Subject: New robot vacuum that also mops, 500,000 a year

Hello,

We sell household goods under our own brand and have them made under contract. Our customers in flats want a robot that vacuums and wet-wipes in one pass. Please design it for 500,000 a year. It sells in the middle of the market, so cost matters, but returns cost us more than a few better parts.

It has to pass under furniture with 105 mm of clearance, turn on the spot between chair legs 400 mm apart, and cross 20 mm door sills. It must weigh no more than 4 kg, since people carry it between floors. It should find its way in rooms 7 m across, also in the dark under beds, travel at 0.25 m/s or more, never drive down stairs, and not mark furniture that it touches.

We need at least 1,800 Pa of suction, 250 ml for dust and 150 ml for water. A parked robot must not wet the floor. The box will say 33 W and 1.8 hours per charge.

It must use our certified pack: 14.8 V, 3,200 mAh, 142 x 42 x 30 mm, 230 g. It must also charge on our present dock, which gives 20 V and 1.2 A through two contacts, 38 and 49 mm above the floor, and sends a 36 kHz beacon.

Hair, dust and damp are its daily life. Customers clean the main brush, filter and mop without tools. Our depots change the battery with a screwdriver, without opening the body. IEC 60335-2-2 applies.

The factory is an ordinary small-appliance maker. It machines, casts, presses, paints, moulds and assembles boards, and can buy springs, wire, motors, glass, castings, textiles and electronics from the usual suppliers.

Regards,
Product management

# The design

**What the chair legs and the sill decide**

The 400 mm gap sets the outline. A square-fronted body that turns about its middle in 400 mm can be only 400/√2 = 283 mm wide. A round one can be 350 mm, and the extra width goes into the brush, so I choose round. The wheel axle lies 6 mm behind the middle, which keeps load on the front caster as the robot starts. The front then sweeps a radius of 175 + 6 = 181 mm, a 362 mm circle.

The floor plate is 10 mm up. If it rests on a 20 mm sill, rigidly mounted wheels hang in the air. Each wheel therefore sits on a trailing arm that drops 27 mm. A tension spring pulls at about 12 N on a 35 mm lever, against a 56 mm arm: 12 x 35/56 = 7.5 N at the tyre, plus up to about 3 N from its initial tension. I estimate that each wheel carries 13 to 14 N, so on a flat floor the body rests on the arms' upper stops. At full drop the spring gives only about 2 N at the tyre, plus its initial tension, so a hanging wheel pulls weakly.

**Sharing out the circle**

The battery lies across the front, under the main board. The roller comes next, then the tank in the middle, with the fan and the navigation head at the rear. A rear drawer for the tank would be easy to pull, but the dock's contacts need that face. The tank therefore lifts out through a bay of 194 x 89 mm under a hinged lid.

For navigation I weigh a camera against a spinning lidar. The camera is flatter but blind under a dark bed. The bought lidar reaches 8 m and brings the height to 94.5 mm, over a lid at 81 mm. Its cover rocks onto a switch, so that a low sofa edge stops the robot before it wedges.

The wheel housings leave 207 mm between them. A gearbox at one end and a bearing block at the other leave room for a 142 mm roller core. One side brush, at the front right, sweeps dirt in from the wall. Its soft tufts reach 82 mm and bend at obstacles. The left side has none, so wall cleaning depends on driving with the wall on the right.

**Drives**

*Wheels.* Suppose the 8 N that the wheels don't carry all rests on a wet pad with a friction of 0.5. That is 4 N, or 0.07 N m per wheel at 35 mm radius. The motor gives 2.6 mN m, and 56.4:1 at 72% makes 0.106 N m. At 82 rpm the 70 mm tyre runs at 0.30 m/s. The peak of 0.4 N m exceeds what the tyre can grip (13.5 N x 0.6 x 0.035 m = 0.28 N m), so the wheel slips before the motor stalls. At that peak the last mesh carries 0.4/0.0176 = 23 N, about 19 MPa at the root of the acetal pinion (5 mm face, module 0.8, form factor 0.3). The wheel overhangs a 688 ball bearing by 9 mm, with a bronze bush 12.7 mm further outboard. The bearing takes 13.5 x 21.7/12.7 = 23 N.

*Main brush.* A 385 motor drives it through 6.4:1. The rated 0.035 N m gives 1.6 N at the 22 mm tips, at 1,250 rpm. Ball bearings carry both ends. The roller doesn't float: tufts bite 1.5 mm and blades 1.1 mm into a hard floor, and they take up its unevenness by bending.

*Side brush.* 1.1 mN m x 43.6 x 0.72 = 0.035 N m, against a rated 0.03 N m, which is 0.37 N at the tips. Its nylon shaft has 0.2 to 0.3 mm of play in bronze bushes, because nylon swells when damp. I accept the slight wobble. Soaked nylon grows by 2%, though, which takes all 0.2 mm from the 9.8 mm upper journal, so that one needs more play.

**Air and water in one box**

Air goes up a chute behind the roller, through a flap into the dust chamber, through an 86 x 30 mm pleated filter, and only then to the fan. The fan handles clean air and blows out at the rear. The tank holds 290 ml of dust and 190 ml of water, with its pump in a dry well.

A wick would be cheaper than a pump, but it keeps wetting a parked pad. I use a small diaphragm pump and a check valve that opens at 5 kPa; a full tank gives about 0.6 kPa. The water runs through grooves 1 mm deep in the chassis floor to six 1.1 mm holes over the mop. The outer holes are fed along a 3 mm wide trunk and the inner pairs through 2 mm branches, so that the resistances come out nearly equal. About 0.8 ml stays in the grooves behind the valve and can still seep into the pad.

**Materials and processes**

At 500,000 a year nearly every shaped piece is injection moulded. Shells and tank are ABS: tough, glossy on the lid, clear for the tank, and easy to weld or cement. Shell walls are mostly 3 mm with 1.8 mm ribs and 1° of draft. Glass-filled nylon keeps the gear centres true in the gear cases. Nylon gears run against acetal ones. Blades and tyres are TPE moulded onto their cores. Flat seals and pads are die-cut, the bumper springs stamped from stainless strip, and the caster's stem is cold-headed.

Motors, fan, lidar, pump, bearings, switches, filter and connectors are bought.

**Touch, stairs and wiring**

The front half of the rim slides back 4 mm and sways 1.7 mm each way, on pegs in V-shaped windows, so a slanting knock also pushes it home. A switch closes after 2.6 mm. The last 1.4 mm pass in 5 ms at full speed, too short to stop in, so the bumper will sometimes reach its stops. Four infrared sensors watch for stairs, and switches above the wheel arms notice when the robot is lifted.

One board carries nearly all the sockets, most of them round its edges. Bundles run to the rear past both wheel housings. The dock's plug and the pump's are both 3 way but wired on different ways, so that the dock's 20 V can't reach the 5 V pump. Others can still be swapped, such as the rear receiver's and that of the stair sensor next to it, and must be made to differ. Inside the tank, two short hoses join strainer, pump and valve. Two spring contacts feed the pump and also tell the robot that the tank is in.

**Assembly and service**

Wheel arms, gearboxes, roller and tank are built aside. Into the chassis go manifold cover, sensors, wheel arms, brush drives, duct, fan, grille and board. The upper shell's leads are plugged in while it stands above; then it is lowered and held by eight screws from below. Lidar, bumper, tank, lid and rear panel follow. Battery, caster, roller, guard, side brush and mop go on from underneath.

**Check against the brief**

- Clearance of 105 mm: met, 94.5 mm.
- Turning in 400 mm: met, 362 mm over the hard parts.
- 4 kg: met at 3.6 kg, or 3.8 kg with a full load of water added.
- 20 mm sill: missed at a crawl, to be tested with a run-up, and my weakest point. The bumper's strip clears it by only 0.5 mm. The chassis' front slopes at 45°; with friction of 0.2, about 7 N on it needs 7 x tan 56° = 10 N of push, against 27 x 0.6 = 16 N of grip. At 56° it would need 7 x tan 68° = 17 N. The flatter slope cuts into the front corners of the battery cover, which are bevelled to follow it. The caster's fork, which meets the sill first when the robot comes square to it, reaches down to 4 mm, so that its roller needs 7 x tan 53° = 9 N; at 6 mm it would need 16 N. The fork's ramp climbs 16 mm in 13 mm, at 51°, and needs 7 x tan 62° = 13 N at first. The body's tilt adds to both slopes and to the roller's climb: 6° at the end of the fork's ramp makes that 7 x tan 68° = 17 N, so the robot needs a run-up, and the roller's 9 N become 7 x tan 59° = 12 N. With the mop fitted it is harder still. If the front right comes first, the upright rim of the side brush's hub, 154 mm from the middle, meets the sill before the slope does, which is at 152 mm there, and stops the robot. It therefore takes doorways square, by the lidar's map. Whether the tyres' tread then hooks over the edge is to be tested, as friction alone won't lift them 20 mm. Before release the fork needs a flatter ramp, the hub a sloping rim and, if the tread doesn't hook, the tyres deeper blocks than their 2 mm.
- 7 m rooms in the dark: met from wall to wall by the lidar's 8 m rating, though not from corner to corner. It sees nothing lower than its beam; the bumper has to find that.
- 0.25 m/s: met, 0.30 m/s.
- Stairs: to be tested.
- Furniture marks: open, and to be tested, as at full speed the hard bumper runs onto its stops. The robot must slow down near what the lidar sees, and the bumper get a soft band for what lies below its beam.
- 1,800 Pa: met at the fan, rated 2,100 Pa; at the brush to be tested.
- 250 ml and 150 ml: met, 290 and 190 ml.
- Dry floor when parked: missed with the mop on, as nothing lifts the wet pad off the floor. It needs a lift, or a tray at the dock if the buyer agrees, whom I ask. The valve holds the tank's head; seepage from the grooves is to be tested.
- 33 W: missed with everything at rated load. Fan 20, brushes 8.4 and 2.4, lidar 2 and pump 0.5 W already make 33.3 W before wheels and computer. The controller must therefore hold the total to 33 W, a limit that isn't in the model yet. It slows the fan first, though not below the 16 W that 1,800 Pa take (next point). With 29.3 W then gone, wheels and computer get 3.7 W, which is hardly enough, so it slows the main brush next.
- 1.8 hours: missed at full power. The pack holds 47 Wh, which is 1.4 hours at 33 W. It lasts 1.8 hours only at an average of 26 W. With all else at rated load that leaves the fan under 13 W, too little for 1,800 Pa, which take about 20 x (1,800/2,100)^1.5 = 16 W. As the pack is fixed, I ask the buyer: may the box promise the 1.8 hours for a quiet mode only, or should it say 1.4 hours?
- Pack and dock: met. The bay takes the pack, and the rear strips lie at 38 and 49 mm. Charging at 16.8 V and 1 A takes 17 of the dock's 24 W. Receivers for the 36 kHz beacon look to front and rear; homing is to be tested.
- Service: met. The brush guard and mop unclip, the filter pulls out, and four screws free the battery cover.
- Hair, dust and damp: to be tested.
- IEC 60335-2-2: to be tested.
- Middle-market cost at 500,000 a year: not costed.

design.py (build123d, millimetres) builds the pieces and their assembly, and ends with product, the parts list, where each made piece names the folder of its shop programs. Part 1 of 5:

FILE: design.py
"""Robot vacuum mop, 350 across. The front (key end) is -y, the robot's left side +x, the floor z = 0."""
import math
from functools import cache

from build123d import *


# ---- Moulding
WALL = 3  # shells
INNER = 2.5  # housings, wells, tank and duct
THIN = 2  # gear cases and flanges
RIB = 1.8
DRAFT = 1  # degrees, walls
RIB_DRAFT = 0.6  # degrees, ribs, bosses and bores
SHUT_OFF = 3  # degrees, edges of windows on which cavity and core close
COVE, THIN_COVE = 1.2, 1  # radius of the inside corners between walls: half their thickness
SHOULDER = COVE + THIN  # radius outside such a corner
# Thread-forming screws: diameter, length, head diameter, head height
SMALL, MEDIUM, LARGE = (2.2, 6.5, 4.2, 1.8), (2.6, 8, 4.9, 2.2), (2.9, 9.5, 5.5, 2.4)
TINY, SUNK = (1.7, 10, 3.2, 1.4), (2.2, 8, 4.4, 1.1)  # through a microswitch; countersunk, for the underside
PRESS = 0.09  # on the diameter. Each pressed piece is also keyed, barbed or shut in between shoulders
CLIP_T, CLIP_BARB = 2, 0.8  # the finger clips of brush guard and mop holder

# ---- Outside
R_BAND = 175  # the bumper's low band
R_BODY = 174
R_FRONT = 165  # the body behind the bumper
R_SLOPE = 141.7  # from here the chassis' front rises to its ledge at 45 degrees
R_RIDGE = 168.5
R_TOP = 160  # lid and rear panel
TOP_STRETCH = 4  # their rear half is set back by this
LID_END, PANEL_START = 101.7, 104  # the seam
BODY_END, STRIP_END, BUMPER_END = 6.4, 2.2, -1.9  # y of the slanted ends, at R_TOP
END_SLANT = 25
NOTCH_W = 32  # finger notch
KEY_Y, KEY_W, KEY_L, KEY_PITCH = -123, 18, 35, 18
LIDAR_Y, CAP_R, CAP_STRETCH, SURROUND_R = 107.5, 40, 8, 45.5
BOSS_W, R_BOSS = 75, 175.6  # charging boss
HEIGHT = 94.5
UNDER, LEDGE, SEAM = 10, 22.8, 28  # underside, its front ledge, the joint of the shells
DECK, DAIS, TRIM, RIDGE, CROWN = 73, 76, 75.2, 77.7, 81  # heights on top
FLOOR = UNDER + WALL
CEILING = DECK - WALL
GRILLE_X, GRILLE_TOP = 117, 66  # half its width at the seam, its top
STRIP_Z, STRIP_X, STRIP_W, STRIP_T = (38, 49), 33, 6, 0.4  # charging strips
SENSOR_Z = 59  # infrared windows

# ---- Gears: module, teeth, profile shift
PINION = 0.5, 12, 0.3
FIRST_BIG, FIRST_SMALL = (0.5, 48, -0.3), (0.6, 13, 0.3)
SECOND_BIG, SECOND_SMALL = (0.6, 50, -0.3), (0.8, 12, 0.3)
WHEEL_GEAR, SIDE_GEAR = (0.8, 44, -0.3), (0.8, 34, -0.3)
IDLER, ROLLER_GEAR = (0.8, 34, -0.3), (0.8, 20, 0.3)
FIRST_L, SECOND_L = 9, 9.5  # lengths of the clusters
THRUST_D, IDLER_HUB_D = 4.6, 7.6  # the idler's gates lie on its hub, outside the faces that it runs against
WHEEL_SHAFT_END = -13  # it carries the wheel gear's gates; the hub's socket is 0.6 deeper, for their scars
GEAR_PIN, PIN_FLOOR = 2, 0.8  # the pins slip into blind holes at both ends, and are shut in
WHEEL_BUSH, SIDE_BUSH, UPPER_BUSH = (6, 10, 6), (8, 12, 5), (10, 14, 5)  # bore, outside, length
JOURNAL_PLAY = 0.2  # of a nylon shaft in its bronze bush, on the diameter: it swells by 2% when damp
SHAFT_FLAT = 0.5  # on the motors' shafts
BACKLASH = 0.06  # taken off each tooth


def polar(r, angle, about=(0, 0)):
    return about[0] + r * math.cos(math.radians(angle)), about[1] + r * math.sin(math.radians(angle))


def spacing(a, b):
    return a[0] * (a[1] + b[1]) / 2


def both_sides(*places):
    return [(side * x, y) for x, y in places for side in (1, -1)]


# ---- Wheel modules
TRACK, TYRE_D, TYRE_W, RIM_D, TREAD_BLOCKS = 236, 70, 18, 58, 16
AXLE_Y = 6  # just behind the middle, so that the caster keeps its load as the robot starts
ARM_X, PIVOT_Z, ARM_DEPTH = 128.5, 30, 12.5  # the gearbox's inner face, its pivot, the depth of its case
ARM_FIRST = spacing(PINION, FIRST_BIG)
ARM_SECOND = ARM_FIRST + spacing(FIRST_SMALL, SECOND_BIG)
ARM_L = ARM_SECOND + spacing(SECOND_SMALL, WHEEL_GEAR)
ARM_RISE = math.degrees(math.asin((TYRE_D / 2 - PIVOT_Z) / ARM_L))
PIVOT_Y = AXLE_Y - polar(ARM_L, ARM_RISE)[0]
ARM_SWING = 28  # 27 mm of drop
ARM_NOSE_D, ARM_TAIL_D, JOURNAL_D, TRUNNION_D = 30, 42, 27.8, 8
ARM_SCREWS = [(22, 15), (22, -15), (-11.5, 0), (ARM_L + 21.4, 0)]
LEVER_L, LEVER_LEAN, LEVER_W = 36, 14, 9
WELL = 103.5, 147.5, AXLE_Y - 75, AXLE_Y + 40  # x and y limits of the wheel housing
HOUSING_ROOF, HOUSING_TOP, WELL_R = 59.2, 72.8, 4.2
HOUSING_SCREWS = [(116, WELL[3] + 4.5), (133, WELL[2] - 4.5), (WELL[1] + 4.5, 14)]
SPRING_X, SPRING_D, SPRING_WIRE = 139.2, 7.5, 0.9
SPRING_COILS, SPRING_FREE = 46, 54.5  # close-wound; even with its initial tension the body stays down on the arms' stops and on the mop
SPRING_Y, SPRING_Z = polar(LEVER_L, 90 + LEVER_LEAN, (PIVOT_Y, PIVOT_Z))
SPRING_ENDS = SPRING_Y + 2.7, AXLE_Y + 16.5
SPRING_L = SPRING_ENDS[1] - SPRING_ENDS[0]
DROP_SWITCH = 120.5, AXLE_Y - 40.2  # the hanging arm presses its leaf by 3.3
SWITCH_T, SWITCH_HOLES, SWITCH_PINS = 5.8, 6.5, 5.08  # of a 13 x 6 microswitch: thickness, pitch of holes and of terminals

# ---- Caster
CASTER_Y, CASTER_TRAIL, CASTER_D, CASTER_W, FORK_D, CASTER_ROOF, STEM_D = -138, 6, 20, 16, 40, 32, 5
FORK_FOOT, FORK_TOE, FORK_RAMP = 4, -6.4, 51  # its underside; where its ramp leaves that, and the slope that leads a 20 mm threshold to the roller
SOCKET_D, SOCKET_LIPS, SOCKET_BRIDGE = STEM_D + 0.6, (42.5, 44), (50, 53)  # the stem turns in the socket: its mouth, the heights of its lips and of its bridge
TIP_R, TIP_SEAT_D, FORK_GAP = 1, 2, 0.8  # the stem's round tip carries the load in a 90 degree seat, so that the fork hangs clear of the roof

# ---- Main brush
ROLLER_Y, ROLLER_Z, CORE_D, CORE_X = -22, 20.5, 19, 71
BRISTLE_BITE, BLADE_BITE = 1.5, 1.1  # how far they reach into a hard floor
ROLLER_TURN = 45
ROW_L, ROW_SLANT = 64, 5  # half a V-shaped row
BLADE_T, BLADE_ROOT, BLADE_RINGS = 2, 8, (-66.5, 0, 66.5)
TUFT_D, TUFT_ROOT, TUFT_PITCH, TUFTS = 2.2, 6.2, 5, 12
TUNNEL_R, TUNNEL_X = 23.2, (-81, 74)
BRUSH_BOX_X, BRUSH_BOX_DEPTH = 77, 13
ROLLER_AT = ROLLER_Y, ROLLER_Z
IDLER_AT = polar(spacing(IDLER, ROLLER_GEAR), 154.5, ROLLER_AT)
BRUSH_CLUSTER_AT = polar(spacing(SECOND_SMALL, IDLER), 166.5, IDLER_AT)
BRUSH_MOTOR_ANGLE = 67
BRUSH_MOTOR_AT = polar(spacing(FIRST_SMALL, SECOND_BIG), BRUSH_MOTOR_ANGLE, BRUSH_CLUSTER_AT)
BRUSH_BOX_LUGS = [(-68, 51), (-51.5, 15.7), (-22.5, 33.5)]
BRUSH_BOX_FEET = [(-82, 30), (-6.5, 19)]  # y and height
GUARD_Z, GUARD_HOOKS = 5.5, [(60, -50.9, 180), (60, 6.7, 0)]
MOUTH_Y, MOUTH_Z = 3, 35.4  # the middle of the suction mouth, on a face at 45 degrees

# ---- Side brush
SIDE_AT = -94, -106.5
SIDE_SECOND_AT = polar(spacing(SECOND_SMALL, SIDE_GEAR), 150.4, SIDE_AT)
SIDE_FIRST_AT = polar(spacing(FIRST_SMALL, SECOND_BIG), 29, SIDE_SECOND_AT)
SIDE_MOTOR_ANGLE = 264
SIDE_MOTOR_AT = polar(spacing(PINION, FIRST_BIG), SIDE_MOTOR_ANGLE, SIDE_FIRST_AT)
SIDE_BOX_Z, SIDE_BOX_DEPTH, SIDE_BUSH_Z = 28.5, 18, -10
SIDE_BOX_LUGS = [(-110.5, -116), (-105.3, -78.7), (-79.3, -96)]
SIDE_BOX_FEET = [(-79.5, -122.5), (-130.5, -88.5)]
SIDE_ARM_L, SIDE_REACH, SIDE_DROOP = 18, 82, 7.3  # the tufts sweep past the bumper's flank

# ---- Battery, boards and sensors
BAY_X, BAY_Y, BAY_TOP = 71.6, (-112.7, -69.3), 45  # takes a pack of 142.5 x 42.6 x 31.2
COVER_SCREWS = both_sides((40, -63), (32, -120))
COVER_GATE = -76, -89  # a notch in the cover's seat leaves room for the stub of its gate
PACK_PLUG_AT, PACK_PLUG, VH_PITCH = (-58, -118.8), (11.8, 9.5, 16.5), 3.96  # a 3 way VH header with its plug, hanging from the main board
PLUG_SHAFT = -66, -42, -124.5  # x limits and front of the room for that plug and its lead, open to the bay
BOARD_Z, BOARD_T = 54, 1.6
BOARD_OUTLINE = [(-72, -69), (-72, -126), (-40, -150), (-16, -150), (-12, -159), (12, -159), (16, -150), (40, -150), (72, -126), (72, -69)]
BOARD_SCREWS = both_sides((54, -84), (50, -107))
BOARD_TOWERS, BOARD_TOWER_D = both_sides((36, -134)), 12.4
TOWERS = [*BOARD_TOWERS, *both_sides((138, 66), (121, 97)), (110, -100), (-84.5, -60)]
TOWER_TOP = 59
KEY_BOARD_Z, KEY_BOARD_SIZE, KEY_BOARD_SCREWS = 63.4, (46, 34), both_sides((18, 0))
KEY_LIFT = 0.25  # free room over the key's flange, so that no tolerance presses a switch
SENSOR_L, SENSOR_W, SENSOR_H, SENSOR_BOARD_T, SENSOR_CELL_X = 20, 9, 8, 1.2, 4.7
SENSOR_CELL, SENSOR_FRONT = (8, 6.4), 1.7
LENS_D, LENS_R, LENS_FLANGE, LENS_SQUINT = 5.6, 3.5, 1.2, 0.8  # 6 mm focus; set in from the chips, so that the two beams cross at the floor
CLIFF_R, CLIFF_ANGLES = 157.2, (-10.5, -72, -108, -169.5)
LOOKOUTS = [(161.5, 188), (166.5, 90)]  # wall sensor and rear dock receiver: radius and bearing
WINDOW_ANGLES, WINDOW_L, WINDOW_H = (270, 188), 26, 11
SPEAKER_R, SPEAKER_ANGLE, SPEAKER_Z = 163, 63, 43
# The lidar guard rocks at its front posts. A knock of 8 N on the cap tips it back, against the springs on its rear posts, onto the switch
GUARD_PIVOTS, GUARD_SEATS = both_sides((56, 63)), both_sides((56, 126))
GUARD_SWITCH, GUARD_FLANGE, GUARD_GAP = (-47, 120), 2, 0.4
GUARD_FLOAT, GUARD_POST, GUARD_SEAT, GUARD_PLAY = 0.6, 4.6, 4, 0.1
GUARD_RECESS = 85, 1.2  # behind this y the deck is sunk, so that the guard could go 0.4 past the switch's travel
GUARD_SPRING_D, GUARD_SPRING_WIRE, GUARD_SPRING_COILS, GUARD_SPRING_FREE = 6.2, 0.35, 3.5, 6
GUARD_WASHER = 2.7, 6, 0.5  # ISO 7089 M2.5
TOOL_Y, TOOL_Z, TOOL_L, TOOL_W, TOOL_T = -84, 70.5, 96, 14, 4.4  # the cleaning tool in its tray

# ---- Bumper
BUMPER_TRAVEL, BUMPER_SWAY, BUMPER_FOOT, BUMPER_PEG, STRIP_H = 4, 1.5, 22.5, 4, 2
BUMPER_V = 30  # half the angle of the V that leads a peg home
BUMPER_PEGS = both_sides((118.5, -100), (148.5, -44.5))
BUMPER_SCREWS = [polar(171.9, 270 + side * angle) for angle in (12, 42, 70) for side in (1, -1)]
BUMP_SWITCH_R, BUMP_SWITCH_ANGLES = 158.5, (300, 240)  # the leaves touch ribs of the bumper at rest, and its travel presses them by 3
BUMPER_TRIP = 2.6  # of its travel, a switch closes and the robot stops
LEAF_SCREW, LEAF_PEG, LEAF_Z, LEAF_FACE = (29, -152), (23, -152), 38, -158
LEAF_T, LEAF_W, LEAF_BEND, LEAF_NECK_X, LEAF_FOOT_END = 0.35, 10, 1.5, (4, 18), 34
LEAF_KINK, LEAF_KINK_R, LEAF_L = 22, 5, 38.5  # the x at which the blade turns toward the bumper, the radius there, and the length beyond
LEAF_LEAN, LEAF_PRELOAD = 2, 5  # degrees of the kink as the leaf sits, and how many more it has when free
LEAF_RIB, LEAF_RIB_Y = 58, (-162.2, -158.8)  # the bumper's rib that a leaf bears on; the leaf reaches past it by more than the bumper sways

# ---- Tank, fan and mop
TANK_PLAN = 97, -35, 54  # half width, front and rear of the bay, at its mouth
TANK_FLOOR, TANK_SHELF, TANK_SEAM, TANK_TOP, TANK_PLAY = 17, 49, 66, 75.7, 0.6
LATCH_ROOT, LATCH_CATCH, LATCH_W, LATCH_BARB, LATCH_SWING = 51, 64, 12, 1.9, 8.5
SCOOP_W, SCOOP_L = 24, 18  # the thumb's room before the latch
GRIP_W, GRIP_L, GRIP_DEPTH, GRIP_LIP = 44, 15, 7.5, 2.5  # the fingers' room at the tank's rear
WELD_BEAD = 0.4  # the energy director on the tank's rim and partitions; the top sinks by this as it is welded
DOOR_HINGE, DOOR_KNUCKLES, KNUCKLE_W, DOOR_PIN, DOOR_SWING = (1, TANK_TOP - INNER), (-20, 68), 12, 2.6, 96.5  # the dust door; y and z, and x
DOOR_LEDGE, DOOR_LEDGE_W, DOOR_GASKET = TANK_TOP - INNER - 1, 3.5, 1.5  # the door squeezes its gasket by a third
DOOR_HOOK, DOOR_CATCH, DOOR_TAB_X, HOOK_SWING = (38, 44.9), 63.2, 66, 7
DUST_X, DUST_Y = 41, (-3, 5)  # partitions between 290 ml of dust and 190 ml of water
FILTER_X, FILTER_Z, FILTER_T = (-18, 68), (28, 58), 11
PUMP_AT, PUMP_D, NOZZLE_AT, CONTACTS = (-83, 40), 17, (-69.5, 31), [(-69.5, 40), (-69.5, 46.5)]
FILL_AT, FILL_D, STRAINER_AT = (-76, -10), 14, (-53, PUMP_AT[1])
VENT_AT, VENT = (-50, -18), (7, 0.3)  # the membrane that lets air in as the pump draws
DRIP_X = 19, 56, 78
DRIPS = both_sides(*[(x, NOZZLE_AT[1]) for x in DRIP_X])
MANIFOLD, MANIFOLD_AT, MANIFOLD_COVER_T = (166, 14), (0, 30), 1.5
FEED_Y, TRUNK_Y, GROOVE_W, TRUNK_W = 34.5, 26, 2, 3  # the manifold's grooves
INLET_D, INLET_BORE, INLET_HOLE, INLET_Z = 8.2, 6, 9.6, (14, 16)  # the cover's boss, the hole in the bay, the floor and top of the seal's seat
HOSE_D, HOSE_Z, GROMMET_HOLE, GROMMET_X = 3, TANK_SEAM + WELD_BEAD / 2, 6, PUMP_AT[0] + 18.5  # where the suction hose leaves the water
FAN_AT, FAN_TURN, FAN_D, FAN_Z, FAN_H, FAN_EAR_Z = (-66, 98), 25, 76, 27, 20, 33
FAN_SCREWS = [polar(44, angle, FAN_AT) for angle in (110, 215, 345)]
DUCT_ROOF, DUCT_FOOT_Z, DUCT_BASE = 24.5, 20, FLOOR + 1.4
DUCT_SCREWS = [(79, 66), (20, 108), (-70, 61)]
MOP_T, MOP_HOOK, MOP_HOOK_W, MOP_BLOCK, MOP_BLOCK_TOP = 3, (124, 80), 14, (17, 128, 156), 18
MOP_PILE = 3.5  # the pad before the robot's weight squeezes it to MOP_T
HOOK_TAPE, TAPE_RECESS, TAPE_PLACES = (70, 20, 1.2), 0.8, both_sides((62, 54), (55, 108))
MOP_MAGNET, MOP_SENSOR, MOP_SENSOR_AT = (-111, 61.5), (16, 4, 3.5), (-116, 61.5)

# ---- Lid and lidar
HINGE_X, HINGE_Y, HINGE_Z, HINGE_W, HINGE_PIN, LID_SWING = 86, 115.5, 72, 18, 5, 103  # open, it leans past centre
HINGE_SCREWS, HINGE_SEAT, HINGE_PIN_END = both_sides((13.4, -9.5)), 2.5, 13.5
GOOSENECK, HINGE_STOP = (15, 21), 0.5  # its radii; the underside of the cover's bridge, over the axis
LID_MAGNETS, MAGNET, MAGNET_GAP = both_sides((54, -108)), (5, 2), 0.3  # two pairs hold 1.6 N m, the lid weighs 0.3
PANEL_HOOKS, PANEL_PEGS = both_sides((72, 130), (112, 107)), both_sides((50, 144))
PANEL_RAMP = 0.6  # the panel is prised off to reach the hinges and the lidar
PANEL_PROPS = both_sides((49, 133))
LIDAR_FLOOR, LIDAR_EAR_Z, LIDAR_BELT_Z, LIDAR_HEAD_D = 54.5, 63, 69.8, 68
LIDAR_EARS, LIDAR_MOTOR_AT = both_sides((31, 29), (31, -29)), (47.5, 0)
LIDAR_PULLEYS = 67, 11  # at the middle of the cord


# ======== Sketches and features that the pieces share
def outline(*corners, r=0):
    """A flat face through the corners; a third value, or r, rounds a corner."""
    if sum(a[0] * b[1] - a[1] * b[0] for a, b in zip(corners, corners[1:] + corners[:1])) < 0:
        corners = corners[::-1]
    face = Face(Wire.make_polygon([corner[:2] for corner in corners]))
    for corner in corners:
        if radius := corner[2] if len(corner) > 2 else r:
            face = face.fillet_2d(radius, [face.vertices().sort_by_distance(corner[:2])[0]])
    return face


def rect(x0, x1, y0, y1, r=0):
    return outline((x0, y0), (x1, y0), (x1, y1), (x0, y1), r=r)


def plate(length, width, at=(0, 0), r=0):
    return rect(at[0] - length / 2, at[0] + length / 2, at[1] - width / 2, at[1] + width / 2, r)


def rib(p, q):
    """The plan of a rib between two points."""
    return Pos(*p) * Rot(0, 0, math.degrees(math.atan2(q[1] - p[1], q[0] - p[0]))) * rect(0, math.dist(p, q), -RIB / 2, RIB / 2)


def rib_grid(r, across=(), along=()):
    """Ribs that run from their starts away from the robot's middle to radius r: across it in x, along it in y."""
    return ([rib((x, y), (math.copysign(math.sqrt(r * r - y * y), x), y)) for x, y in across]
            + [rib((x, y), (x, math.copysign(math.sqrt(r * r - x * x), y))) for x, y in along])


def symmetric(*corners, r=0):
    """An outline whose corners are given for x > 0."""
    return outline(*corners, *[(-x, *rest) for x, *rest in corners[::-1]], r=r)


def disc(d, at=(0, 0)):
    return Face(Wire.make_circle(d / 2, Plane((*at, 0))))


def discs(d, places):
    return [disc(d, at) for at in places]


def link(p, d1, q, d2=None):
    """Two circles and the tangents between them."""
    r1, r2 = d1 / 2, (d2 or d1) / 2
    way = math.degrees(math.atan2(q[1] - p[1], q[0] - p[0]))
    out = math.degrees(math.acos((r1 - r2) / math.dist(p, q)))
    a, b, c, d = polar(r1, way - out, p), polar(r2, way - out, q), polar(r2, way + out, q), polar(r1, way + out, p)
    return Face(Wire([Edge.make_line(a, b), Edge.make_three_point_arc(b, polar(r2, way, q), c),
                      Edge.make_line(c, d), Edge.make_three_point_arc(d, polar(-r1, way, p), a)]))


def oval(width, length, y=0):
    return link((0, y - (length - width) / 2), width, (0, y + (length - width) / 2))


def sector(r0, r1, a0, a1):
    arcs = [Edge.make_three_point_arc(polar(r, a), polar(r, (a + b) / 2), polar(r, b)) for r, a, b in ((r1, a0, a1), (r0, a1, a0))]
    return Face(Wire([arcs[0], Edge.make_line(polar(r1, a1), polar(r0, a1)), arcs[1], Edge.make_line(polar(r0, a0), polar(r1, a0))]))


def flats(d, across):
    return disc(d) & plate(2 * d, across)


def radial(r, angle, z=0):
    """A place at radius r whose +y points away from the robot's middle."""
    return Rot(0, 0, angle - 90) * Pos(0, r, z)


def facing_out(r, angle, z):
    """A place at radius r whose +z points away from the robot's middle and whose +y points up."""
    return radial(r, angle, z) * Rot(-90, 0, 180)


def behind(y):
    """All that lies behind the slanted gaps in the rim."""
    far = y + 40 * math.tan(math.radians(END_SLANT))
    return symmetric((R_TOP, y), (R_TOP + 40, far), (R_TOP + 40, 200))


def involute(module, count, shift):
    """A 20 degree spur gear with a tooth on +x."""
    pressure = math.radians(20)
    base, tip, root = (module * r for r in (count / 2 * math.cos(pressure), count / 2 + 1 + shift, count / 2 - 1.25 + shift))

    def flank(r, middle, side):
        roll = math.acos(min(1, base / r))
        half = (math.pi / 2 + 2 * shift * math.tan(pressure) - BACKLASH / module) / count + math.tan(pressure) - pressure - math.tan(roll) + roll
        return polar(r, middle + side * math.degrees(half))

    edges, waist = [], (max(base, root) + tip) / 2
    for middle in (360 * k / count for k in range(count)):
        edges += [Edge.make_three_point_arc(*(flank(r, middle, -1) for r in (root, waist, tip))),
                  Edge.make_line(flank(tip, middle, -1), flank(tip, middle, 1)),
                  Edge.make_three_point_arc(*(flank(r, middle, 1) for r in (tip, waist, root))),
                  Edge.make_line(flank(root, middle, 1), flank(root, middle + 360 / count, -1))]
    return Face(Wire(edges))


def prisms(sketch, z0, z1, draft=DRAFT, on=Plane.XY):
    """The faces of the sketch extruded from z0 to z1, narrowing on the way by the draft."""
    solids = []
    for face in (face for item in (sketch if isinstance(sketch, list) else [sketch]) for face in item.faces()):
        solid = Solid.extrude(Pos(0, 0, z0) * face, (0, 0, z1 - z0))
        if draft:
            sides = [side for side in solid.faces() if side.bounding_box().size.Z > 1e-3]
            solid = solid.draft(sides, Plane((0, 0, z0), z_dir=(0, 0, z1 - z0)), draft)
        solids.append((on.location if isinstance(on, Plane) else on) * solid)
    return solids


def prism(sketch, z0, z1, draft=DRAFT, on=Plane.XY):
    return prisms(sketch, z0, z1, draft, on)[0]


def pad(sketch, z0, z1, draft=DRAFT, on=Plane.XY):
    """Adds the sketch from its root z0 to its tip z1."""
    add(prisms(sketch, z0, z1, draft, on))


def pocket(sketch, z0, z1, draft=DRAFT, on=Plane.XY):
    """Cuts the sketch from its mouth z0 to its floor z1."""
    add(prisms(sketch, z0, z1, draft, on), mode=Mode.SUBTRACT)


def pierce(sketch, z0, z1, on=Plane.XY):
    """Cuts straight through a thin wall."""
    pocket(sketch, z0, z1, 0, on)


def cut(*solids):
    add(list(solids), mode=Mode.SUBTRACT)


def level(shape, z):
    """The edges that lie at the height z."""
    return shape.edges().filter_by(lambda edge: all(abs((edge @ along).Z - z) < 1e-3 for along in (0, 0.5, 1)))


def rounded(solid, r, mouth):
    """A room or a body with all its edges rounded but those of its mouth, which lies at that height."""
    return solid.fillet(r, solid.edges() - level(solid, mouth))


def footed(solid, root, way=1, r=COVE):
    """All of a wall or post that rises from a floor at the height root (or hangs, if way is -1), with a cove round its foot."""
    floor = prism(plate(500, 500), root, root - 50 * way, 0)
    both = floor.fuse(solid)
    return both.fillet(r, [edge for edge in level(both, root) if edge.length < 500]) - floor


def spun(*profile):
    """A profile of (r, z) corners, revolved about z."""
    return Solid.revolve(Plane.XZ * outline(*profile), 360, Axis.Z)


def racetrack(profile, stretch, y):
    """A profile in r and z led round two half circles that lie stretch apart along y."""
    section = Plane.XZ * profile
    half, straight = Solid.revolve(section, 180, Axis.Z), Solid.extrude(section, (0, stretch, 0))
    runs = [Pos(0, y, 0) * Rot(0, 0, turn) * Pos(0, way * stretch / 2, 0) * run for turn in (0, 180) for way, run in ((1, half), (-1, straight))]
    return runs[0].fuse(*runs[1:])


def boss_d(screw):
    return round(2.3 * screw[0], 1)


def pilot(at, mouth, way, screw, deep=None):
    """The hole for a thread-forming screw, 0.8 d, with a lead-in; way is +1 if it runs up."""
    r, deep = 0.4 * screw[0], deep or screw[1] - 0.5
    return Pos(*at, mouth) * spun((0, 0), (r + 0.35, 0), (r, way * 0.5), (r - 0.01 * deep, way * deep), (0, way * deep))


def pilots(places, mouth, way, screw, deep=None):
    cut(*[pilot(at, mouth, way, screw, deep) for at in places])


def bosses(places, root, tip, screw):
    """Screw bosses, cored down to the wall that they stand on."""
    pad(discs(boss_d(screw) + 0.02 * abs(tip - root), places), root, tip, RIB_DRAFT)
    pilots(places, tip, math.copysign(1, root - tip), screw, abs(tip - root))


def clearance(places, z0, z1, screw):
    pierce(discs(screw[0] + 0.3, places), z0, z1)


def countersinks(places, face):
    """For SUNK screws that go in from below."""
    r, head = SUNK[0] / 2 + 0.15, SUNK[2] / 2
    cut(*[Pos(*at, face) * spun((0, 0), (head, 0), (r, head - r), (r, WALL), (0, WALL)) for at in places])


def snap_hook(root, catch, width, barb=0.6, ramp=0.0, thick=1.4):
    """An arm from root to catch with a barb toward +y and a lead-in; its face lies on y = 0. With a ramp it can be prised off."""
    way = math.copysign(1, catch - root)
    tip = catch + way * (2.4 + ramp)
    side = outline((-thick - 0.2, root), (-0.1, root), (0, catch), (barb, catch + way * ramp), (barb, catch + way * (ramp + 0.5)), (-0.1, tip), (-thick + 0.2, tip))
    return prism(side, -width, width, 0, Plane.YZ) & prism(plate(width, 10), root, tip + way, DRAFT)


def hook_slot(width, barb=0.6, thick=1.4):
    return rect(-width / 2 - 0.3, width / 2 + 0.3, -thick - barb - 0.3, 0.05)


def finger_clip(place, hand, free, root, low, width, window):
    """A leaf cut free in a plate, from x = free to root (or the other way, by hand), with a hook that catches over the chassis' floor.

    A finger in the window pushes it back; the mould forms the barb through the same window.
    """
    def along(x0, x1, y0, y1):
        return place * rect(*sorted((hand * x0, hand * x1)), y0, y1)

    pierce(along(free - 1.5, root, -CLIP_T - 2.1, window), low, UNDER)
    leaf = along(free, root + 1, -CLIP_T - 0.1, -0.1)
    pad(leaf, low, low + WALL, 0)
    pad(leaf, low + WALL, UNDER - 0.3, RIB_DRAFT)
    add(place * snap_hook(low + WALL, FLOOR, width, CLIP_BARB))


# ======== Chassis
def dish(inset, top=SEAM):
    """The chassis' outside, or a body that lies inset inside it."""
    low, ramp = UNDER + inset, 0.41 * inset
    lean = (top - SEAM) * 0.02
    front = spun((0, low), (R_SLOPE - ramp, low), (R_SLOPE + LEDGE - UNDER - ramp, LEDGE + inset), (R_FRONT - 0.1 - inset, LEDGE + inset), (R_FRONT - inset + lean, top), (0, top))
    rear = spun((0, low), (160 - 0.25 * inset, low), (171 - 0.7 * inset, 16 + 0.7 * inset), (R_BODY - 0.15 - inset, 21 + 0.3 * inset), (R_BODY - inset + lean, top), (0, top))
    return front.fuse(rear & prism(behind(BODY_END + inset), top, UNDER - 1))


def tunnel(grow):
    """The room of the main brush with its chute to the mouth, or the wall round it."""
    r, (x0, x1), face = TUNNEL_R + grow, TUNNEL_X, MOUTH_Y + MOUTH_Z - (INNER - grow) * math.sqrt(2)
    top, foot, rear = ROLLER_Z + r, UNDER + (1 if grow else -1), 12.5 + grow
    arch = disc(2 * r, ROLLER_AT) & rect(-60, 20, ROLLER_Z + 0.5, 60)
    half = math.sqrt(r * r - 0.25)
    wide = half + (ROLLER_Z + 0.5 - foot) * 0.5 / half  # the sides run on along the arch's tangents
    arch += outline((ROLLER_Y - half, ROLLER_Z + 0.5), (ROLLER_Y - wide, foot), (ROLLER_Y + wide, foot), (ROLLER_Y + half, ROLLER_Z + 0.5))
    chute = outline((ROLLER_Y + 3, foot), (rear + 0.25, foot), (rear, face - rear), (face - top + 0.2, top - 0.2), (ROLLER_Y + 3, top - 0.2))
    barrel = prism(arch, -100, 100, 0, Plane.YZ) & prism(rect(x0 - grow, x1 + grow, -60, 30), UNDER - 1, 50, RIB_DRAFT)
    ends = barrel.faces().sort_by(Axis.X)
    barrel = barrel.fillet(SHOULDER if grow else COVE, ends[0].edges() + ends[-1].edges() - level(barrel, foot))
    return barrel.fuse(prism(chute, -50, 50, 0, Plane.YZ) & prism(plate(86 + 2 * grow, 100), UNDER - 1, 50))


def mouth_corners(grow=0.0, slope=1.0):
    """The suction mouth about its middle, up the slope toward +y; slope foreshortens it into a plan."""
    low, high, half = 38 + 1.5 * grow, 30 + 0.7 * grow, (8.5 + grow) * slope
    return [(x, y, 3 + 0.7 * grow) for x, y in ((low, -half), (high, half), (-high, half), (-low, -half))]


def mouth(grow=0.0, slope=1.0):
    return outline(*mouth_corners(grow, slope))


def battery_cover_plan(grow):
    plan = symmetric((76 + grow, -58 + grow), (76 + grow, -118 - 0.4 * grow), (68 + 0.4 * grow, -126 - grow), r=3 + grow)
    return plan - disc(FORK_D + 8 - 2 * grow, (0, CASTER_Y))


def battery_bay_plan(grow):
    x0, x1, front = PLUG_SHAFT
    return rect(-BAY_X - grow, BAY_X + grow, BAY_Y[0] - grow, BAY_Y[1] + grow, 2 + grow * 2 / 3) + rect(x0 - grow, x1 + grow, front - grow, BAY_Y[1] - 5, 2 + grow * 2 / 3)


def wheel_well(side, inset):
    x0, x1, y0, y1 = WELL
    return rect(*sorted((side * (x0 + inset), side * (x1 - inset))), y0 + inset, y1 - inset, WELL_R - inset)


def saddles(side):
    """The bearings of a wheel arm: half lies in the chassis, half in the wheel housing."""
    inner = prism(disc(JOURNAL_D + 0.3, (PIVOT_Y, PIVOT_Z)), side * (WELL[0] - 1), side * (WELL[0] + 4), 0, Plane.YZ)
    return inner, prism(disc(TRUNNION_D + 0.3, (PIVOT_Y, PIVOT_Z)), side * (WELL[1] - 4), side * (WELL[1] + 1), 0, Plane.YZ)


def switch_pegs(place, root, top):
    """Two posts under the holes of a microswitch: one has a peg, the other takes its screw."""
    holes = both_sides((SWITCH_HOLES / 2, 0))
    posts = prisms(discs(4.4, holes), root, top, RIB_DRAFT, place) if top > root else []
    return posts + prisms(disc(1.85, holes[0]), top - 0.5, top + 3, 0, place)


def switch_screw(place):
    return tuple((place * Pos(-SWITCH_HOLES / 2, 0)).position)[:2]


GUARD_CLIPS = [(Pos(side * x, y) * Rot(0, 0, turn), -side if turn else side) for x, y, turn in GUARD_HOOKS for side in (1, -1)]  # place and hand
MOP_CLIPS = [(Pos(side * MOP_HOOK[0], MOP_HOOK[1]) * Rot(0, 0, -90 * side), side) for side in (1, -1)]
CLIFF_PLACES = [radial(CLIFF_R, angle) for angle in CLIFF_ANGLES]
BUMP_SWITCH_PLACES = [radial(BUMP_SWITCH_R, angle) for angle in BUMP_SWITCH_ANGLES]
BRUSH_BOX_SCREWS = [((BRUSH_BOX_X + 9, y), z) for y, z in BRUSH_BOX_FEET]
CLIFF_Z, BUMP_SWITCH_Z = LEDGE + WALL, 31
RIB_TOP, REAR_RIB_TOP, RING_R = 26, 18.5, 157  # the floor's ribs, low at the rear to keep the weight on the caster, and their ring


def socket_bore():
    """The bore for the caster's stem; it narrows between the lips, and ends in the seat under the bridge."""
    low, z, r = SOCKET_LIPS[0], SOCKET_BRIDGE[0], TIP_SEAT_D / 2
    lips = prisms(plate(10, 10) - plate(4, 12) - disc(STEM_D - 0.6), low, z, 0)
    ramp = spun((0, low), (SOCKET_D / 2, low), (STEM_D / 2 - 0.3, low + 0.9), (0, low + 0.9))  # leads the stem in under the lips
    seat = spun((0, z), (r, z), (0.2, z + r - 0.2), (0, z + r - 0.2))
    return Pos(0, CASTER_Y) * prism(disc(SOCKET_D), CASTER_ROOF, z, RIB_DRAFT).cut(*[lip - ramp for lip in lips]).fuse(seat)


def socket_windows():
    """The socket is open over its two tongues; the bridge is what stands between."""
    window = outline((1.8, -1.95), (6, -4.9), (6, 4.9), (1.8, 1.95))
    return prisms([Pos(0, CASTER_Y) * Rot(0, 0, turn) * window for turn in (0, 180)], SOCKET_LIPS[1], SOCKET_BRIDGE[1], -SHUT_OFF)


def chassis_wells():
    """The rooms that open downward and have a way through to the inside."""
    return [rounded(prism(battery_bay_plan(0), UNDER, BAY_TOP, RIB_DRAFT), COVE, UNDER), tunnel(0),
            rounded(prism(rect(-93, -78, ROLLER_Y - 8.25, ROLLER_Y + 8.25), UNDER, ROLLER_Z + 8.1, RIB_DRAFT), THIN_COVE, UNDER),  # end block
            prism(plate(7, 16, (TUNNEL_X[1] + 0.5, ROLLER_Y)), UNDER, ROLLER_Z + 7.5, SHUT_OFF),  # drive cap
            *prisms([wheel_well(side, INNER - 0.15) for side in (1, -1)], UNDER, PIVOT_Z, RIB_DRAFT),
            rounded(prism(disc(FORK_D + 3.4, (0, CASTER_Y)), UNDER, CASTER_ROOF), COVE, UNDER), socket_bore(),
            prism(disc(19, SIDE_AT), UNDER, 24, SHUT_OFF), *prisms(discs(8, TOWERS), UNDER, TOWER_TOP - THIN, RIB_DRAFT),
            *[prism(plate(SENSOR_L - 2, SENSOR_W - 2, r=1), UNDER, CLIFF_Z + 1, RIB_DRAFT, place) for place in CLIFF_PLACES]]


def manifold_grooves():
    """A feed from the inlet to the middle of a trunk, and branches that give each nozzle the same share."""
    (inlet, y), (inner, middle, outer) = NOZZLE_AT, DRIP_X
    feed = [NOZZLE_AT, (inlet, FEED_Y), (0, FEED_Y), (0, TRUNK_Y)]
    pairs = [((side * inner, y), (side * middle, y)) for side in (1, -1)]
    branches = [((side * x, TRUNK_Y), (side * x, y)) for x in ((inner + middle) / 2, outer) for side in (1, -1)]
    return link((-outer, TRUNK_Y), TRUNK_W, (outer, TRUNK_Y)) + [link(p, GROOVE_W, q) for p, q in (*zip(feed, feed[1:]), *pairs, *branches)]


def drip_holes():
    return prisms(discs(1.1, DRIPS), FLOOR, UNDER - 1.5, 0)


@cache
def make_chassis():
    inside = dish(WALL / 2).fuse(prism(disc(400), SEAM, 70, 0))
    root = UNDER + 0.5

    def stand(solids):
        """Adds features that rise from the floor, wherever its slope has brought it."""
        add([piece for solid in solids for piece in (solid & inside).solids()])

    # Screw posts: place, height, screw
    posts = [*[(at, PIVOT_Z, LARGE) for at in both_sides(*HOUSING_SCREWS)], *[(at, SIDE_BOX_Z, MEDIUM) for at in SIDE_BOX_FEET],
             *[(at, z, MEDIUM) for at, z in BRUSH_BOX_SCREWS], *[(at, FAN_EAR_Z, MEDIUM) for at in FAN_SCREWS[:2]],
             *[(at, DUCT_FOOT_Z, MEDIUM) for at in DUCT_SCREWS], *[(at, LEAF_Z, SMALL) for at in both_sides(LEAF_SCREW)]]
    block_x, block_front, block_rear = MOP_BLOCK
    speaker = radial(SPEAKER_R, SPEAKER_ANGLE)
    with BuildPart() as chassis:
        add(dish(0))
        cut(dish(WALL, SEAM + 1))
        # Walls of the wells that open downward
        stand(prisms(battery_cover_plan(WALL), FLOOR, FLOOR + WALL, 0))
        add(footed(rounded(prism(battery_bay_plan(WALL), FLOOR, BAY_TOP + WALL, RIB_DRAFT), SHOULDER, FLOOR), FLOOR + WALL))
        add(footed(tunnel(INNER), FLOOR))
        add(footed(rounded(prism(rect(-95, -80, ROLLER_Y - 10.2, ROLLER_Y + 10.2), root, ROLLER_Z + 10, RIB_DRAFT), 2, root), FLOOR))
        domes = [prism(disc(FORK_D + 3.4 + 2 * INNER, (0, CASTER_Y)), root, CASTER_ROOF + INNER),
                 prism(rect(-block_x - 2.6, block_x + 2.6, block_front - 2.6, block_rear + 2.6, 4), root, MOP_BLOCK_TOP + INNER)]
        walls = [*prisms([wheel_well(side, -0.15) for side in (1, -1)], root, PIVOT_Z, RIB_DRAFT), *[rounded(dome, SHOULDER, root) for dome in domes],
                 *prisms(discs(12, TOWERS), root, TOWER_TOP, RIB_DRAFT)]
        stand([footed(wall, FLOOR) for wall in walls] + [prism(plate(SENSOR_L + 3.4, SENSOR_W + 3.4, r=1.5), root, 30, RIB_DRAFT, place) for place in CLIFF_PLACES])
        # Posts, the speaker's wall, ribs that back the rim and the grille, guides for the harness
        stand([prism(disc(boss_d(screw) + 0.4, at), root, top, RIB_DRAFT) for at, top, screw in posts]
              + prisms(discs(4.4, both_sides(LEAF_PEG)), root, LEAF_Z, RIB_DRAFT)
              + [peg for place in BUMP_SWITCH_PLACES for peg in switch_pegs(place, LEDGE, BUMP_SWITCH_Z)]
              + [prism(rect(-17, 17, -0.28, 2.2), root, SPEAKER_Z + 8, RIB_DRAFT, speaker), prism(rect(-0.8, 0.8, -6, 1), root, SPEAKER_Z - 14, RIB_DRAFT, speaker)]
              + [prism(rect(-RIB / 2, RIB / 2, -14, 0), root, SEAM + 4, RIB_DRAFT, radial(R_BODY - WALL - 0.05, angle)) for angle in (14, 30, 44, 136, 150, 166)]
              + [prism(rect(-RIB / 2, RIB / 2, -12, 0), root, SEAM + 4, RIB_DRAFT, radial(R_BODY - WALL - 2, angle)) for angle in (53, 73, 82, 96, 104, 128)]
              + prisms([plate(2.2, 8, at) for at in both_sides((161, 24))], root, 54, RIB_DRAFT))
        pad(discs(2, both_sides(LEAF_PEG)), LEAF_Z, LEAF_Z + 1.5, 0)
        pad([plate(17, 1.9, at) for at in BOARD_TOWERS], FLOOR, BOARD_Z, RIB_DRAFT)
        pad([rib((x, BAY_Y[0]), (x, BAY_Y[1])) for x in (-36, -18, 0, 18, 36)] + [rib((-x, y), (x, y)) for x, y in BOARD_SCREWS[::2]], BAY_TOP + WALL - 0.5, BOARD_Z - 3, RIB_DRAFT)
        pad(discs(boss_d(MEDIUM) + 0.1, BOARD_SCREWS), BAY_TOP + WALL, BOARD_Z, RIB_DRAFT)
        pilots(BOARD_SCREWS, BOARD_Z, -1, MEDIUM, 7)
        pad(discs(boss_d(SUNK) + 0.4, COVER_SCREWS), FLOOR, 20.5, RIB_DRAFT)
        pad(disc(9.5, (0, CASTER_Y)), CASTER_ROOF + INNER, SOCKET_BRIDGE[1], RIB_DRAFT)
        # Floor ribs
        pad(plate(2 * WELL[0], RIB, (0, 19)), FLOOR, REAR_RIB_TOP, RIB_DRAFT)
        pad([Pos(*MOP_SENSOR_AT) * plate(8, 1.2, (0, way * (MOP_SENSOR[1] / 2 + 0.7))) for way in (1, -1)], FLOOR, FLOOR + 2.5, 0)
        pad([rib((x, BAY_Y[1] + 1), (x, ROLLER_Y - TUNNEL_R - 1)) for x in (-40, -20, 0, 20, 40)] + [rib((-40, -55), (40, -55))], FLOOR, RIB_TOP, RIB_DRAFT)
        pad(sector(RING_R - RIB / 2, RING_R + RIB / 2, 21, 159), FLOOR, REAR_RIB_TOP, RIB_DRAFT)
        pad(radial(RING_R + 2, 120.2) * plate(5.6, 4), FLOOR, REAR_RIB_TOP, RIB_DRAFT)  # ties the fan's post to the ring
        pad(rib_grid(RING_R, [(102, 52), (88, 66), (34, 97), (25, 116), (19, 133), (-102, 52), (-92, 66), (-98, 97), (-92, 116), (-19, 139)],
                     [(34, 97), (52, 90), (70, 84), (88, 59), (106, 52), (138, WELL[3] - 1), (-34, 120), (-52, 128), (-68, 130), (-102, 66), (-138, WELL[3] - 1)]), FLOOR, REAR_RIB_TOP, RIB_DRAFT)
        stand(prisms(rib_grid(154, [(73, -100), (73, -110), (-73, -88)], [(96, -80), (110, WELL[2] + 1), (-112, WELL[2] + 1), (-79.5, -68)]), root, RIB_TOP, RIB_DRAFT))
        # Manifold that shares the water among six drip nozzles; its cover is cemented into the rim
        pad(plate(MANIFOLD[0] + 2.6, MANIFOLD[1] + 2.6, MANIFOLD_AT, 4.3) - plate(MANIFOLD[0] + 0.2, MANIFOLD[1] + 0.2, MANIFOLD_AT, 3.1), FLOOR, FLOOR + MANIFOLD_COVER_T, 0)
        pierce(plate(7, 4, (0, MANIFOLD_AT[1] + MANIFOLD[1] / 2 + 1)), FLOOR, FLOOR + MANIFOLD_COVER_T)  # a gap in the rim for the cover's gate
        pierce(manifold_grooves(), FLOOR - 1, FLOOR)
        pad(discs(3.6, DRIPS), UNDER, UNDER - 1.5, 20)
        cut(*drip_holes())
        # The wells
        pierce(battery_cover_plan(0.25), UNDER, FLOOR)
        pierce(plate(1.4, 9, COVER_GATE, 0.4), UNDER, FLOOR)
        cut(*chassis_wells())
        pierce(rect(BRUSH_BOX_X - 0.6, BRUSH_BOX_X + 15.6, ROLLER_Y - 10, ROLLER_Y + 10), UNDER, FLOOR + COVE)
        cut(*saddles(1), *saddles(-1))
        cut(rounded(prism(rect(-block_x - 0.5, block_x + 0.5, block_front - 0.5, block_rear + 0.5, 2), UNDER, MOP_BLOCK_TOP + 0.3), COVE, UNDER))
        clearance(TOWERS, TOWER_TOP - THIN, TOWER_TOP, LARGE)
        cut(*[prism(plate(SENSOR_L + 0.1, SENSOR_W + 0.1, r=0.6), 30, CLIFF_Z, RIB_DRAFT, place) for place in CLIFF_PLACES])
        # Two tongues are cut free in the caster's socket, each with a lip for the groove of the stem; the lips' ramps let it be pulled out
        cut(*socket_windows())
        cut(Pos(0, CASTER_Y) * lead_in(STEM_D - 0.6, SOCKET_LIPS[1], -1, 0.35))
        for angle in (-33, 33):
            pocket(Pos(0, CASTER_Y) * Rot(0, 0, angle) * plate(12, 1.2), SOCKET_LIPS[1], CASTER_ROOF + 3, RIB_DRAFT)
        # Openings
        pocket(Pos(0, MOUTH_Y) * Rot(0, 0, 180) * mouth(0.1, math.sqrt(0.5)), 45, 24, RIB_DRAFT)
        pierce(plate(PACK_PLUG[0] + 1.2, PACK_PLUG[1] + 0.8, PACK_PLUG_AT, 0.4), BAY_TOP - COVE, BAY_TOP + WALL)  # the battery's header
        pierce([place * hook_slot(width, CLIP_BARB) for clips, width in ((GUARD_CLIPS, 10), (MOP_CLIPS, MOP_HOOK_W)) for place, _ in clips], UNDER, FLOOR + COVE)
        pocket(link((0, SPEAKER_Z), 24, (0, SPEAKER_Z + 20), 25), -1, 3, 0, facing_out(SPEAKER_R, SPEAKER_ANGLE, 0))
        # Pilot holes, the large ones short of the front's slope; tall posts are cored from below
        cut(*[pilot(at, top, -1, screw, {SMALL: SMALL[1] + 0.3, LARGE: LARGE[1] - 2.3}.get(screw)) for at, top, screw in posts],
            *[prism(disc(3.2, at), UNDER, top - screw[1] - 1.5, RIB_DRAFT) for at, top, screw in posts if top - screw[1] > FLOOR + 2])
        pilots(map(switch_screw, BUMP_SWITCH_PLACES), BUMP_SWITCH_Z, -1, TINY, 4.8)
        pilots(COVER_SCREWS, FLOOR, 1, SUNK, 6)
    return chassis.part


@cache
def make_battery_cover():
    with BuildPart() as cover:
        pad(battery_cover_plan(0), UNDER, FLOOR, 0)
        # Its front corners follow the chassis' slope
        add(spun((0, UNDER - 1), (R_SLOPE - 1, UNDER - 1), (R_SLOPE + WALL + 1, FLOOR + 1), (0, FLOOR + 1)), mode=Mode.INTERSECT)
        pad([plate(2 * BAY_X - 6, 1.2, (0, y)) for y in (BAY_Y[0] + 0.9, BAY_Y[1] - 0.9)], FLOOR, FLOOR + 2.5, 0)
        countersinks(COVER_SCREWS, UNDER)
    return cover.part


# ======== Upper shell. All that lies under the lid
RIM_TOP = [(R_BODY - 0.45, 73.5), (R_BODY - 1, 75.1, 1), (R_RIDGE, RIDGE + 0.2, 1), (R_FRONT, TRIM)]  # shared with the bumper


def bay_plan(inset, z, notch=False):
    """The bay's outline at the height z, or one that lies inset inside it; the tank has a notch for its latch."""
    here = inset + (DAIS - z) * math.tan(math.radians(DRAFT))
    half, front, rear, cheek = TANK_PLAN[0] - here, TANK_PLAN[1] + here, TANK_PLAN[2] - here, LATCH_W / 2 + 3 + inset
    corners = [(half, rear, 8 - inset), (half, front, 8 - inset)]
    return symmetric(*corners, (cheek, front, 4.8 - inset), (cheek, TANK_PLAN[1] + 9 + inset, 1 + inset)) if notch else symmetric(*corners)


def bay(inset, top, floor, notch=False):
    """The tank's bay, or a body that lies inset inside it: deep at the rear, shallow over the brush."""
    slope, shelf = MOUTH_Y + MOUTH_Z + (INNER + 0.4 + inset) * math.sqrt(2), TANK_SHELF + inset
    hump = outline((-50, 0), (slope, 0), (slope - shelf, shelf, COVE + INNER + inset), (-50, shelf))
    return prism(bay_plan(inset, top, notch), top, floor) - prism(hump, -110, 110, 0, Plane.YZ)


def lidar_well(grow):
    return plate(76 + 2 * grow, 75 + 2 * grow, (0, LIDAR_Y), 8 + grow) + link((20, LIDAR_Y), 44 + 2 * grow, (LIDAR_MOTOR_AT[0], LIDAR_Y), 29 + 2 * grow)


def thumb_scoop(grow):
    return rect(-SCOOP_W / 2 - grow, SCOOP_W / 2 + grow, TANK_PLAN[1] - SCOOP_L - grow, TANK_PLAN[1] + 15, 5 + grow)


def guard_wings(grow):
    """The plan of the lidar guard's flange, about the lidar."""
    return symmetric((62 + grow, -50 - grow), (67 + grow, 0), (62 + grow, 24 + grow), (20, 48 + grow), r=4 + grow)


def hinge_seat(grow):
    """The plan of a hinge cover about its hinge."""
    return symmetric((17.5 + grow, -13.5 - grow), (17.5 + grow, 1 + grow / 2), (14 + grow / 2, 5 + grow), r=1.5 + grow)


def bumper_window(at):
    """The springs centre the bumper's peg in the point of the V; a slanting knock drives it along a side."""
    corner = 0.2 + BUMPER_SWAY / math.tan(math.radians(BUMPER_V))
    path = outline((0, 0.2), (BUMPER_SWAY, corner), (0, BUMPER_TRAVEL - 0.2), (-BUMPER_SWAY, corner))
    return Pos(*at) * Face(path.outer_wire().offset_2d(BUMPER_PEG / 2 + 0.2))


HINGE_PLACES = [Pos(side * HINGE_X, HINGE_Y) for side in (1, -1)]
HINGE_SCREW_PLACES = [(side * HINGE_X + x, HINGE_Y + y) for side in (1, -1) for x, y in HINGE_SCREWS]
PANEL_HOOK_PLACES = [Pos(*at) * Rot(0, 0, 180) for at in PANEL_HOOKS]

LIDAR_SCREWS = [(x, y + LIDAR_Y) for x, y in LIDAR_EARS]
KEY_SCREWS = [(x, y + KEY_Y) for x, y in KEY_BOARD_SCREWS]
GUARD_POST_TOPS = [*[(*at, DECK + GUARD_FLANGE + GUARD_PLAY) for at in GUARD_PIVOTS], *[(*at, DECK + GUARD_FLANGE) for at in GUARD_SEATS]]
# Gaps in the wall behind the bumper, for sensors, switches, springs and drives: bearings and height
FRONT_GAPS = [(184.5, 191.5, 64), (186, 306.5, 52), (196.5, 215.5, 61), (264.5, 275.5, 65), (322.5, 343.5, 61), (342, 355, 38)]


def rim_ends(shape, r):
    """The two upright edges at the radius r, where the rear rim ends."""
    def at_an_end(edge):
        middle = edge @ 0.5
        return edge.bounding_box().size.Z > 35 and abs(math.hypot(middle.X, middle.Y) - r) < 1 and BODY_END < middle.Y < BODY_END + 15

    return shape.edges().filter_by(at_an_end)


def shell_hollow():
    """The room under the deck, and the gaps in the wall round it."""
    rim = spun((0, SEAM), (R_BODY - WALL, SEAM), (R_BODY - WALL - 0.45, 72.6, COVE), (R_RIDGE, 74.3, COVE), (165.8, 72.3), (161.5, 72.3, COVE), (161.4, CEILING), (0, CEILING))
    rear = rim & prism(behind(BODY_END + WALL), SEAM, 80, RIB_DRAFT)
    return [spun((0, SEAM), (R_FRONT - INNER, SEAM), (R_FRONT - INNER - 0.4, CEILING, COVE), (0, CEILING)), rear.fillet(THIN_COVE, rim_ends(rear, R_BODY - WALL)),
            prism(disc(286) & rect(-200, 200, -200, TANK_PLAN[2] - 1), CEILING, DAIS - WALL, 8),
            prism(rect(-GRILLE_X - 0.3, GRILLE_X + 0.3, 100, 200), SEAM, GRILLE_TOP, SHUT_OFF),
            *[prism(sector(R_FRONT - 6, R_FRONT + 3, start, end), SEAM, top, SHUT_OFF) for start, end, top in FRONT_GAPS]]


def shell_wells():
    """The rooms that open upward and have a way through to the inside: bay with its scoop, lidar's well, guard switch, hinge arms."""
    return [rounded(bay(0, DAIS, TANK_FLOOR), COVE, DAIS), rounded(prism(thumb_scoop(0), DAIS, LATCH_CATCH + INNER, 3), COVE, DAIS),
            rounded(prism(lidar_well(0), DECK, LIDAR_FLOOR), COVE, DECK), prism(plate(6.3, 9.4, GUARD_SWITCH), DECK, DECK - TACT_SWITCH_H),
            *prisms([place * rect(-HINGE_W / 2 - 0.6, HINGE_W / 2 + 0.6, -22.2, 10.6) for place in HINGE_PLACES], DECK, HINGE_Z - 5.5, SHUT_OFF)]


def shell_windows():
    """Cut from below: the bay's mouth, the duct's window, the latch's catch, the key's opening."""
    return [prism(plate(93.4, 23.4, (0, MOUTH_Y + 1), 4), 18, TANK_SHELF + 1, RIB_DRAFT),
            prism(rect(FILTER_X[0] - 10.2, FILTER_X[1] + 10.2, TANK_PLAN[2] - 3.5, 62), TANK_FLOOR - THIN, FILTER_Z[1] + 7.5, SHUT_OFF),
            prism(rect(-7.6, 7.6, TANK_PLAN[1] - 4, TANK_PLAN[1] + 2.2), TANK_SHELF - INNER, LATCH_CATCH, SHUT_OFF),
            prism(oval(KEY_W + 0.6, KEY_L + 0.6, KEY_Y), DAIS - WALL, DAIS + 2, RIB_DRAFT)]
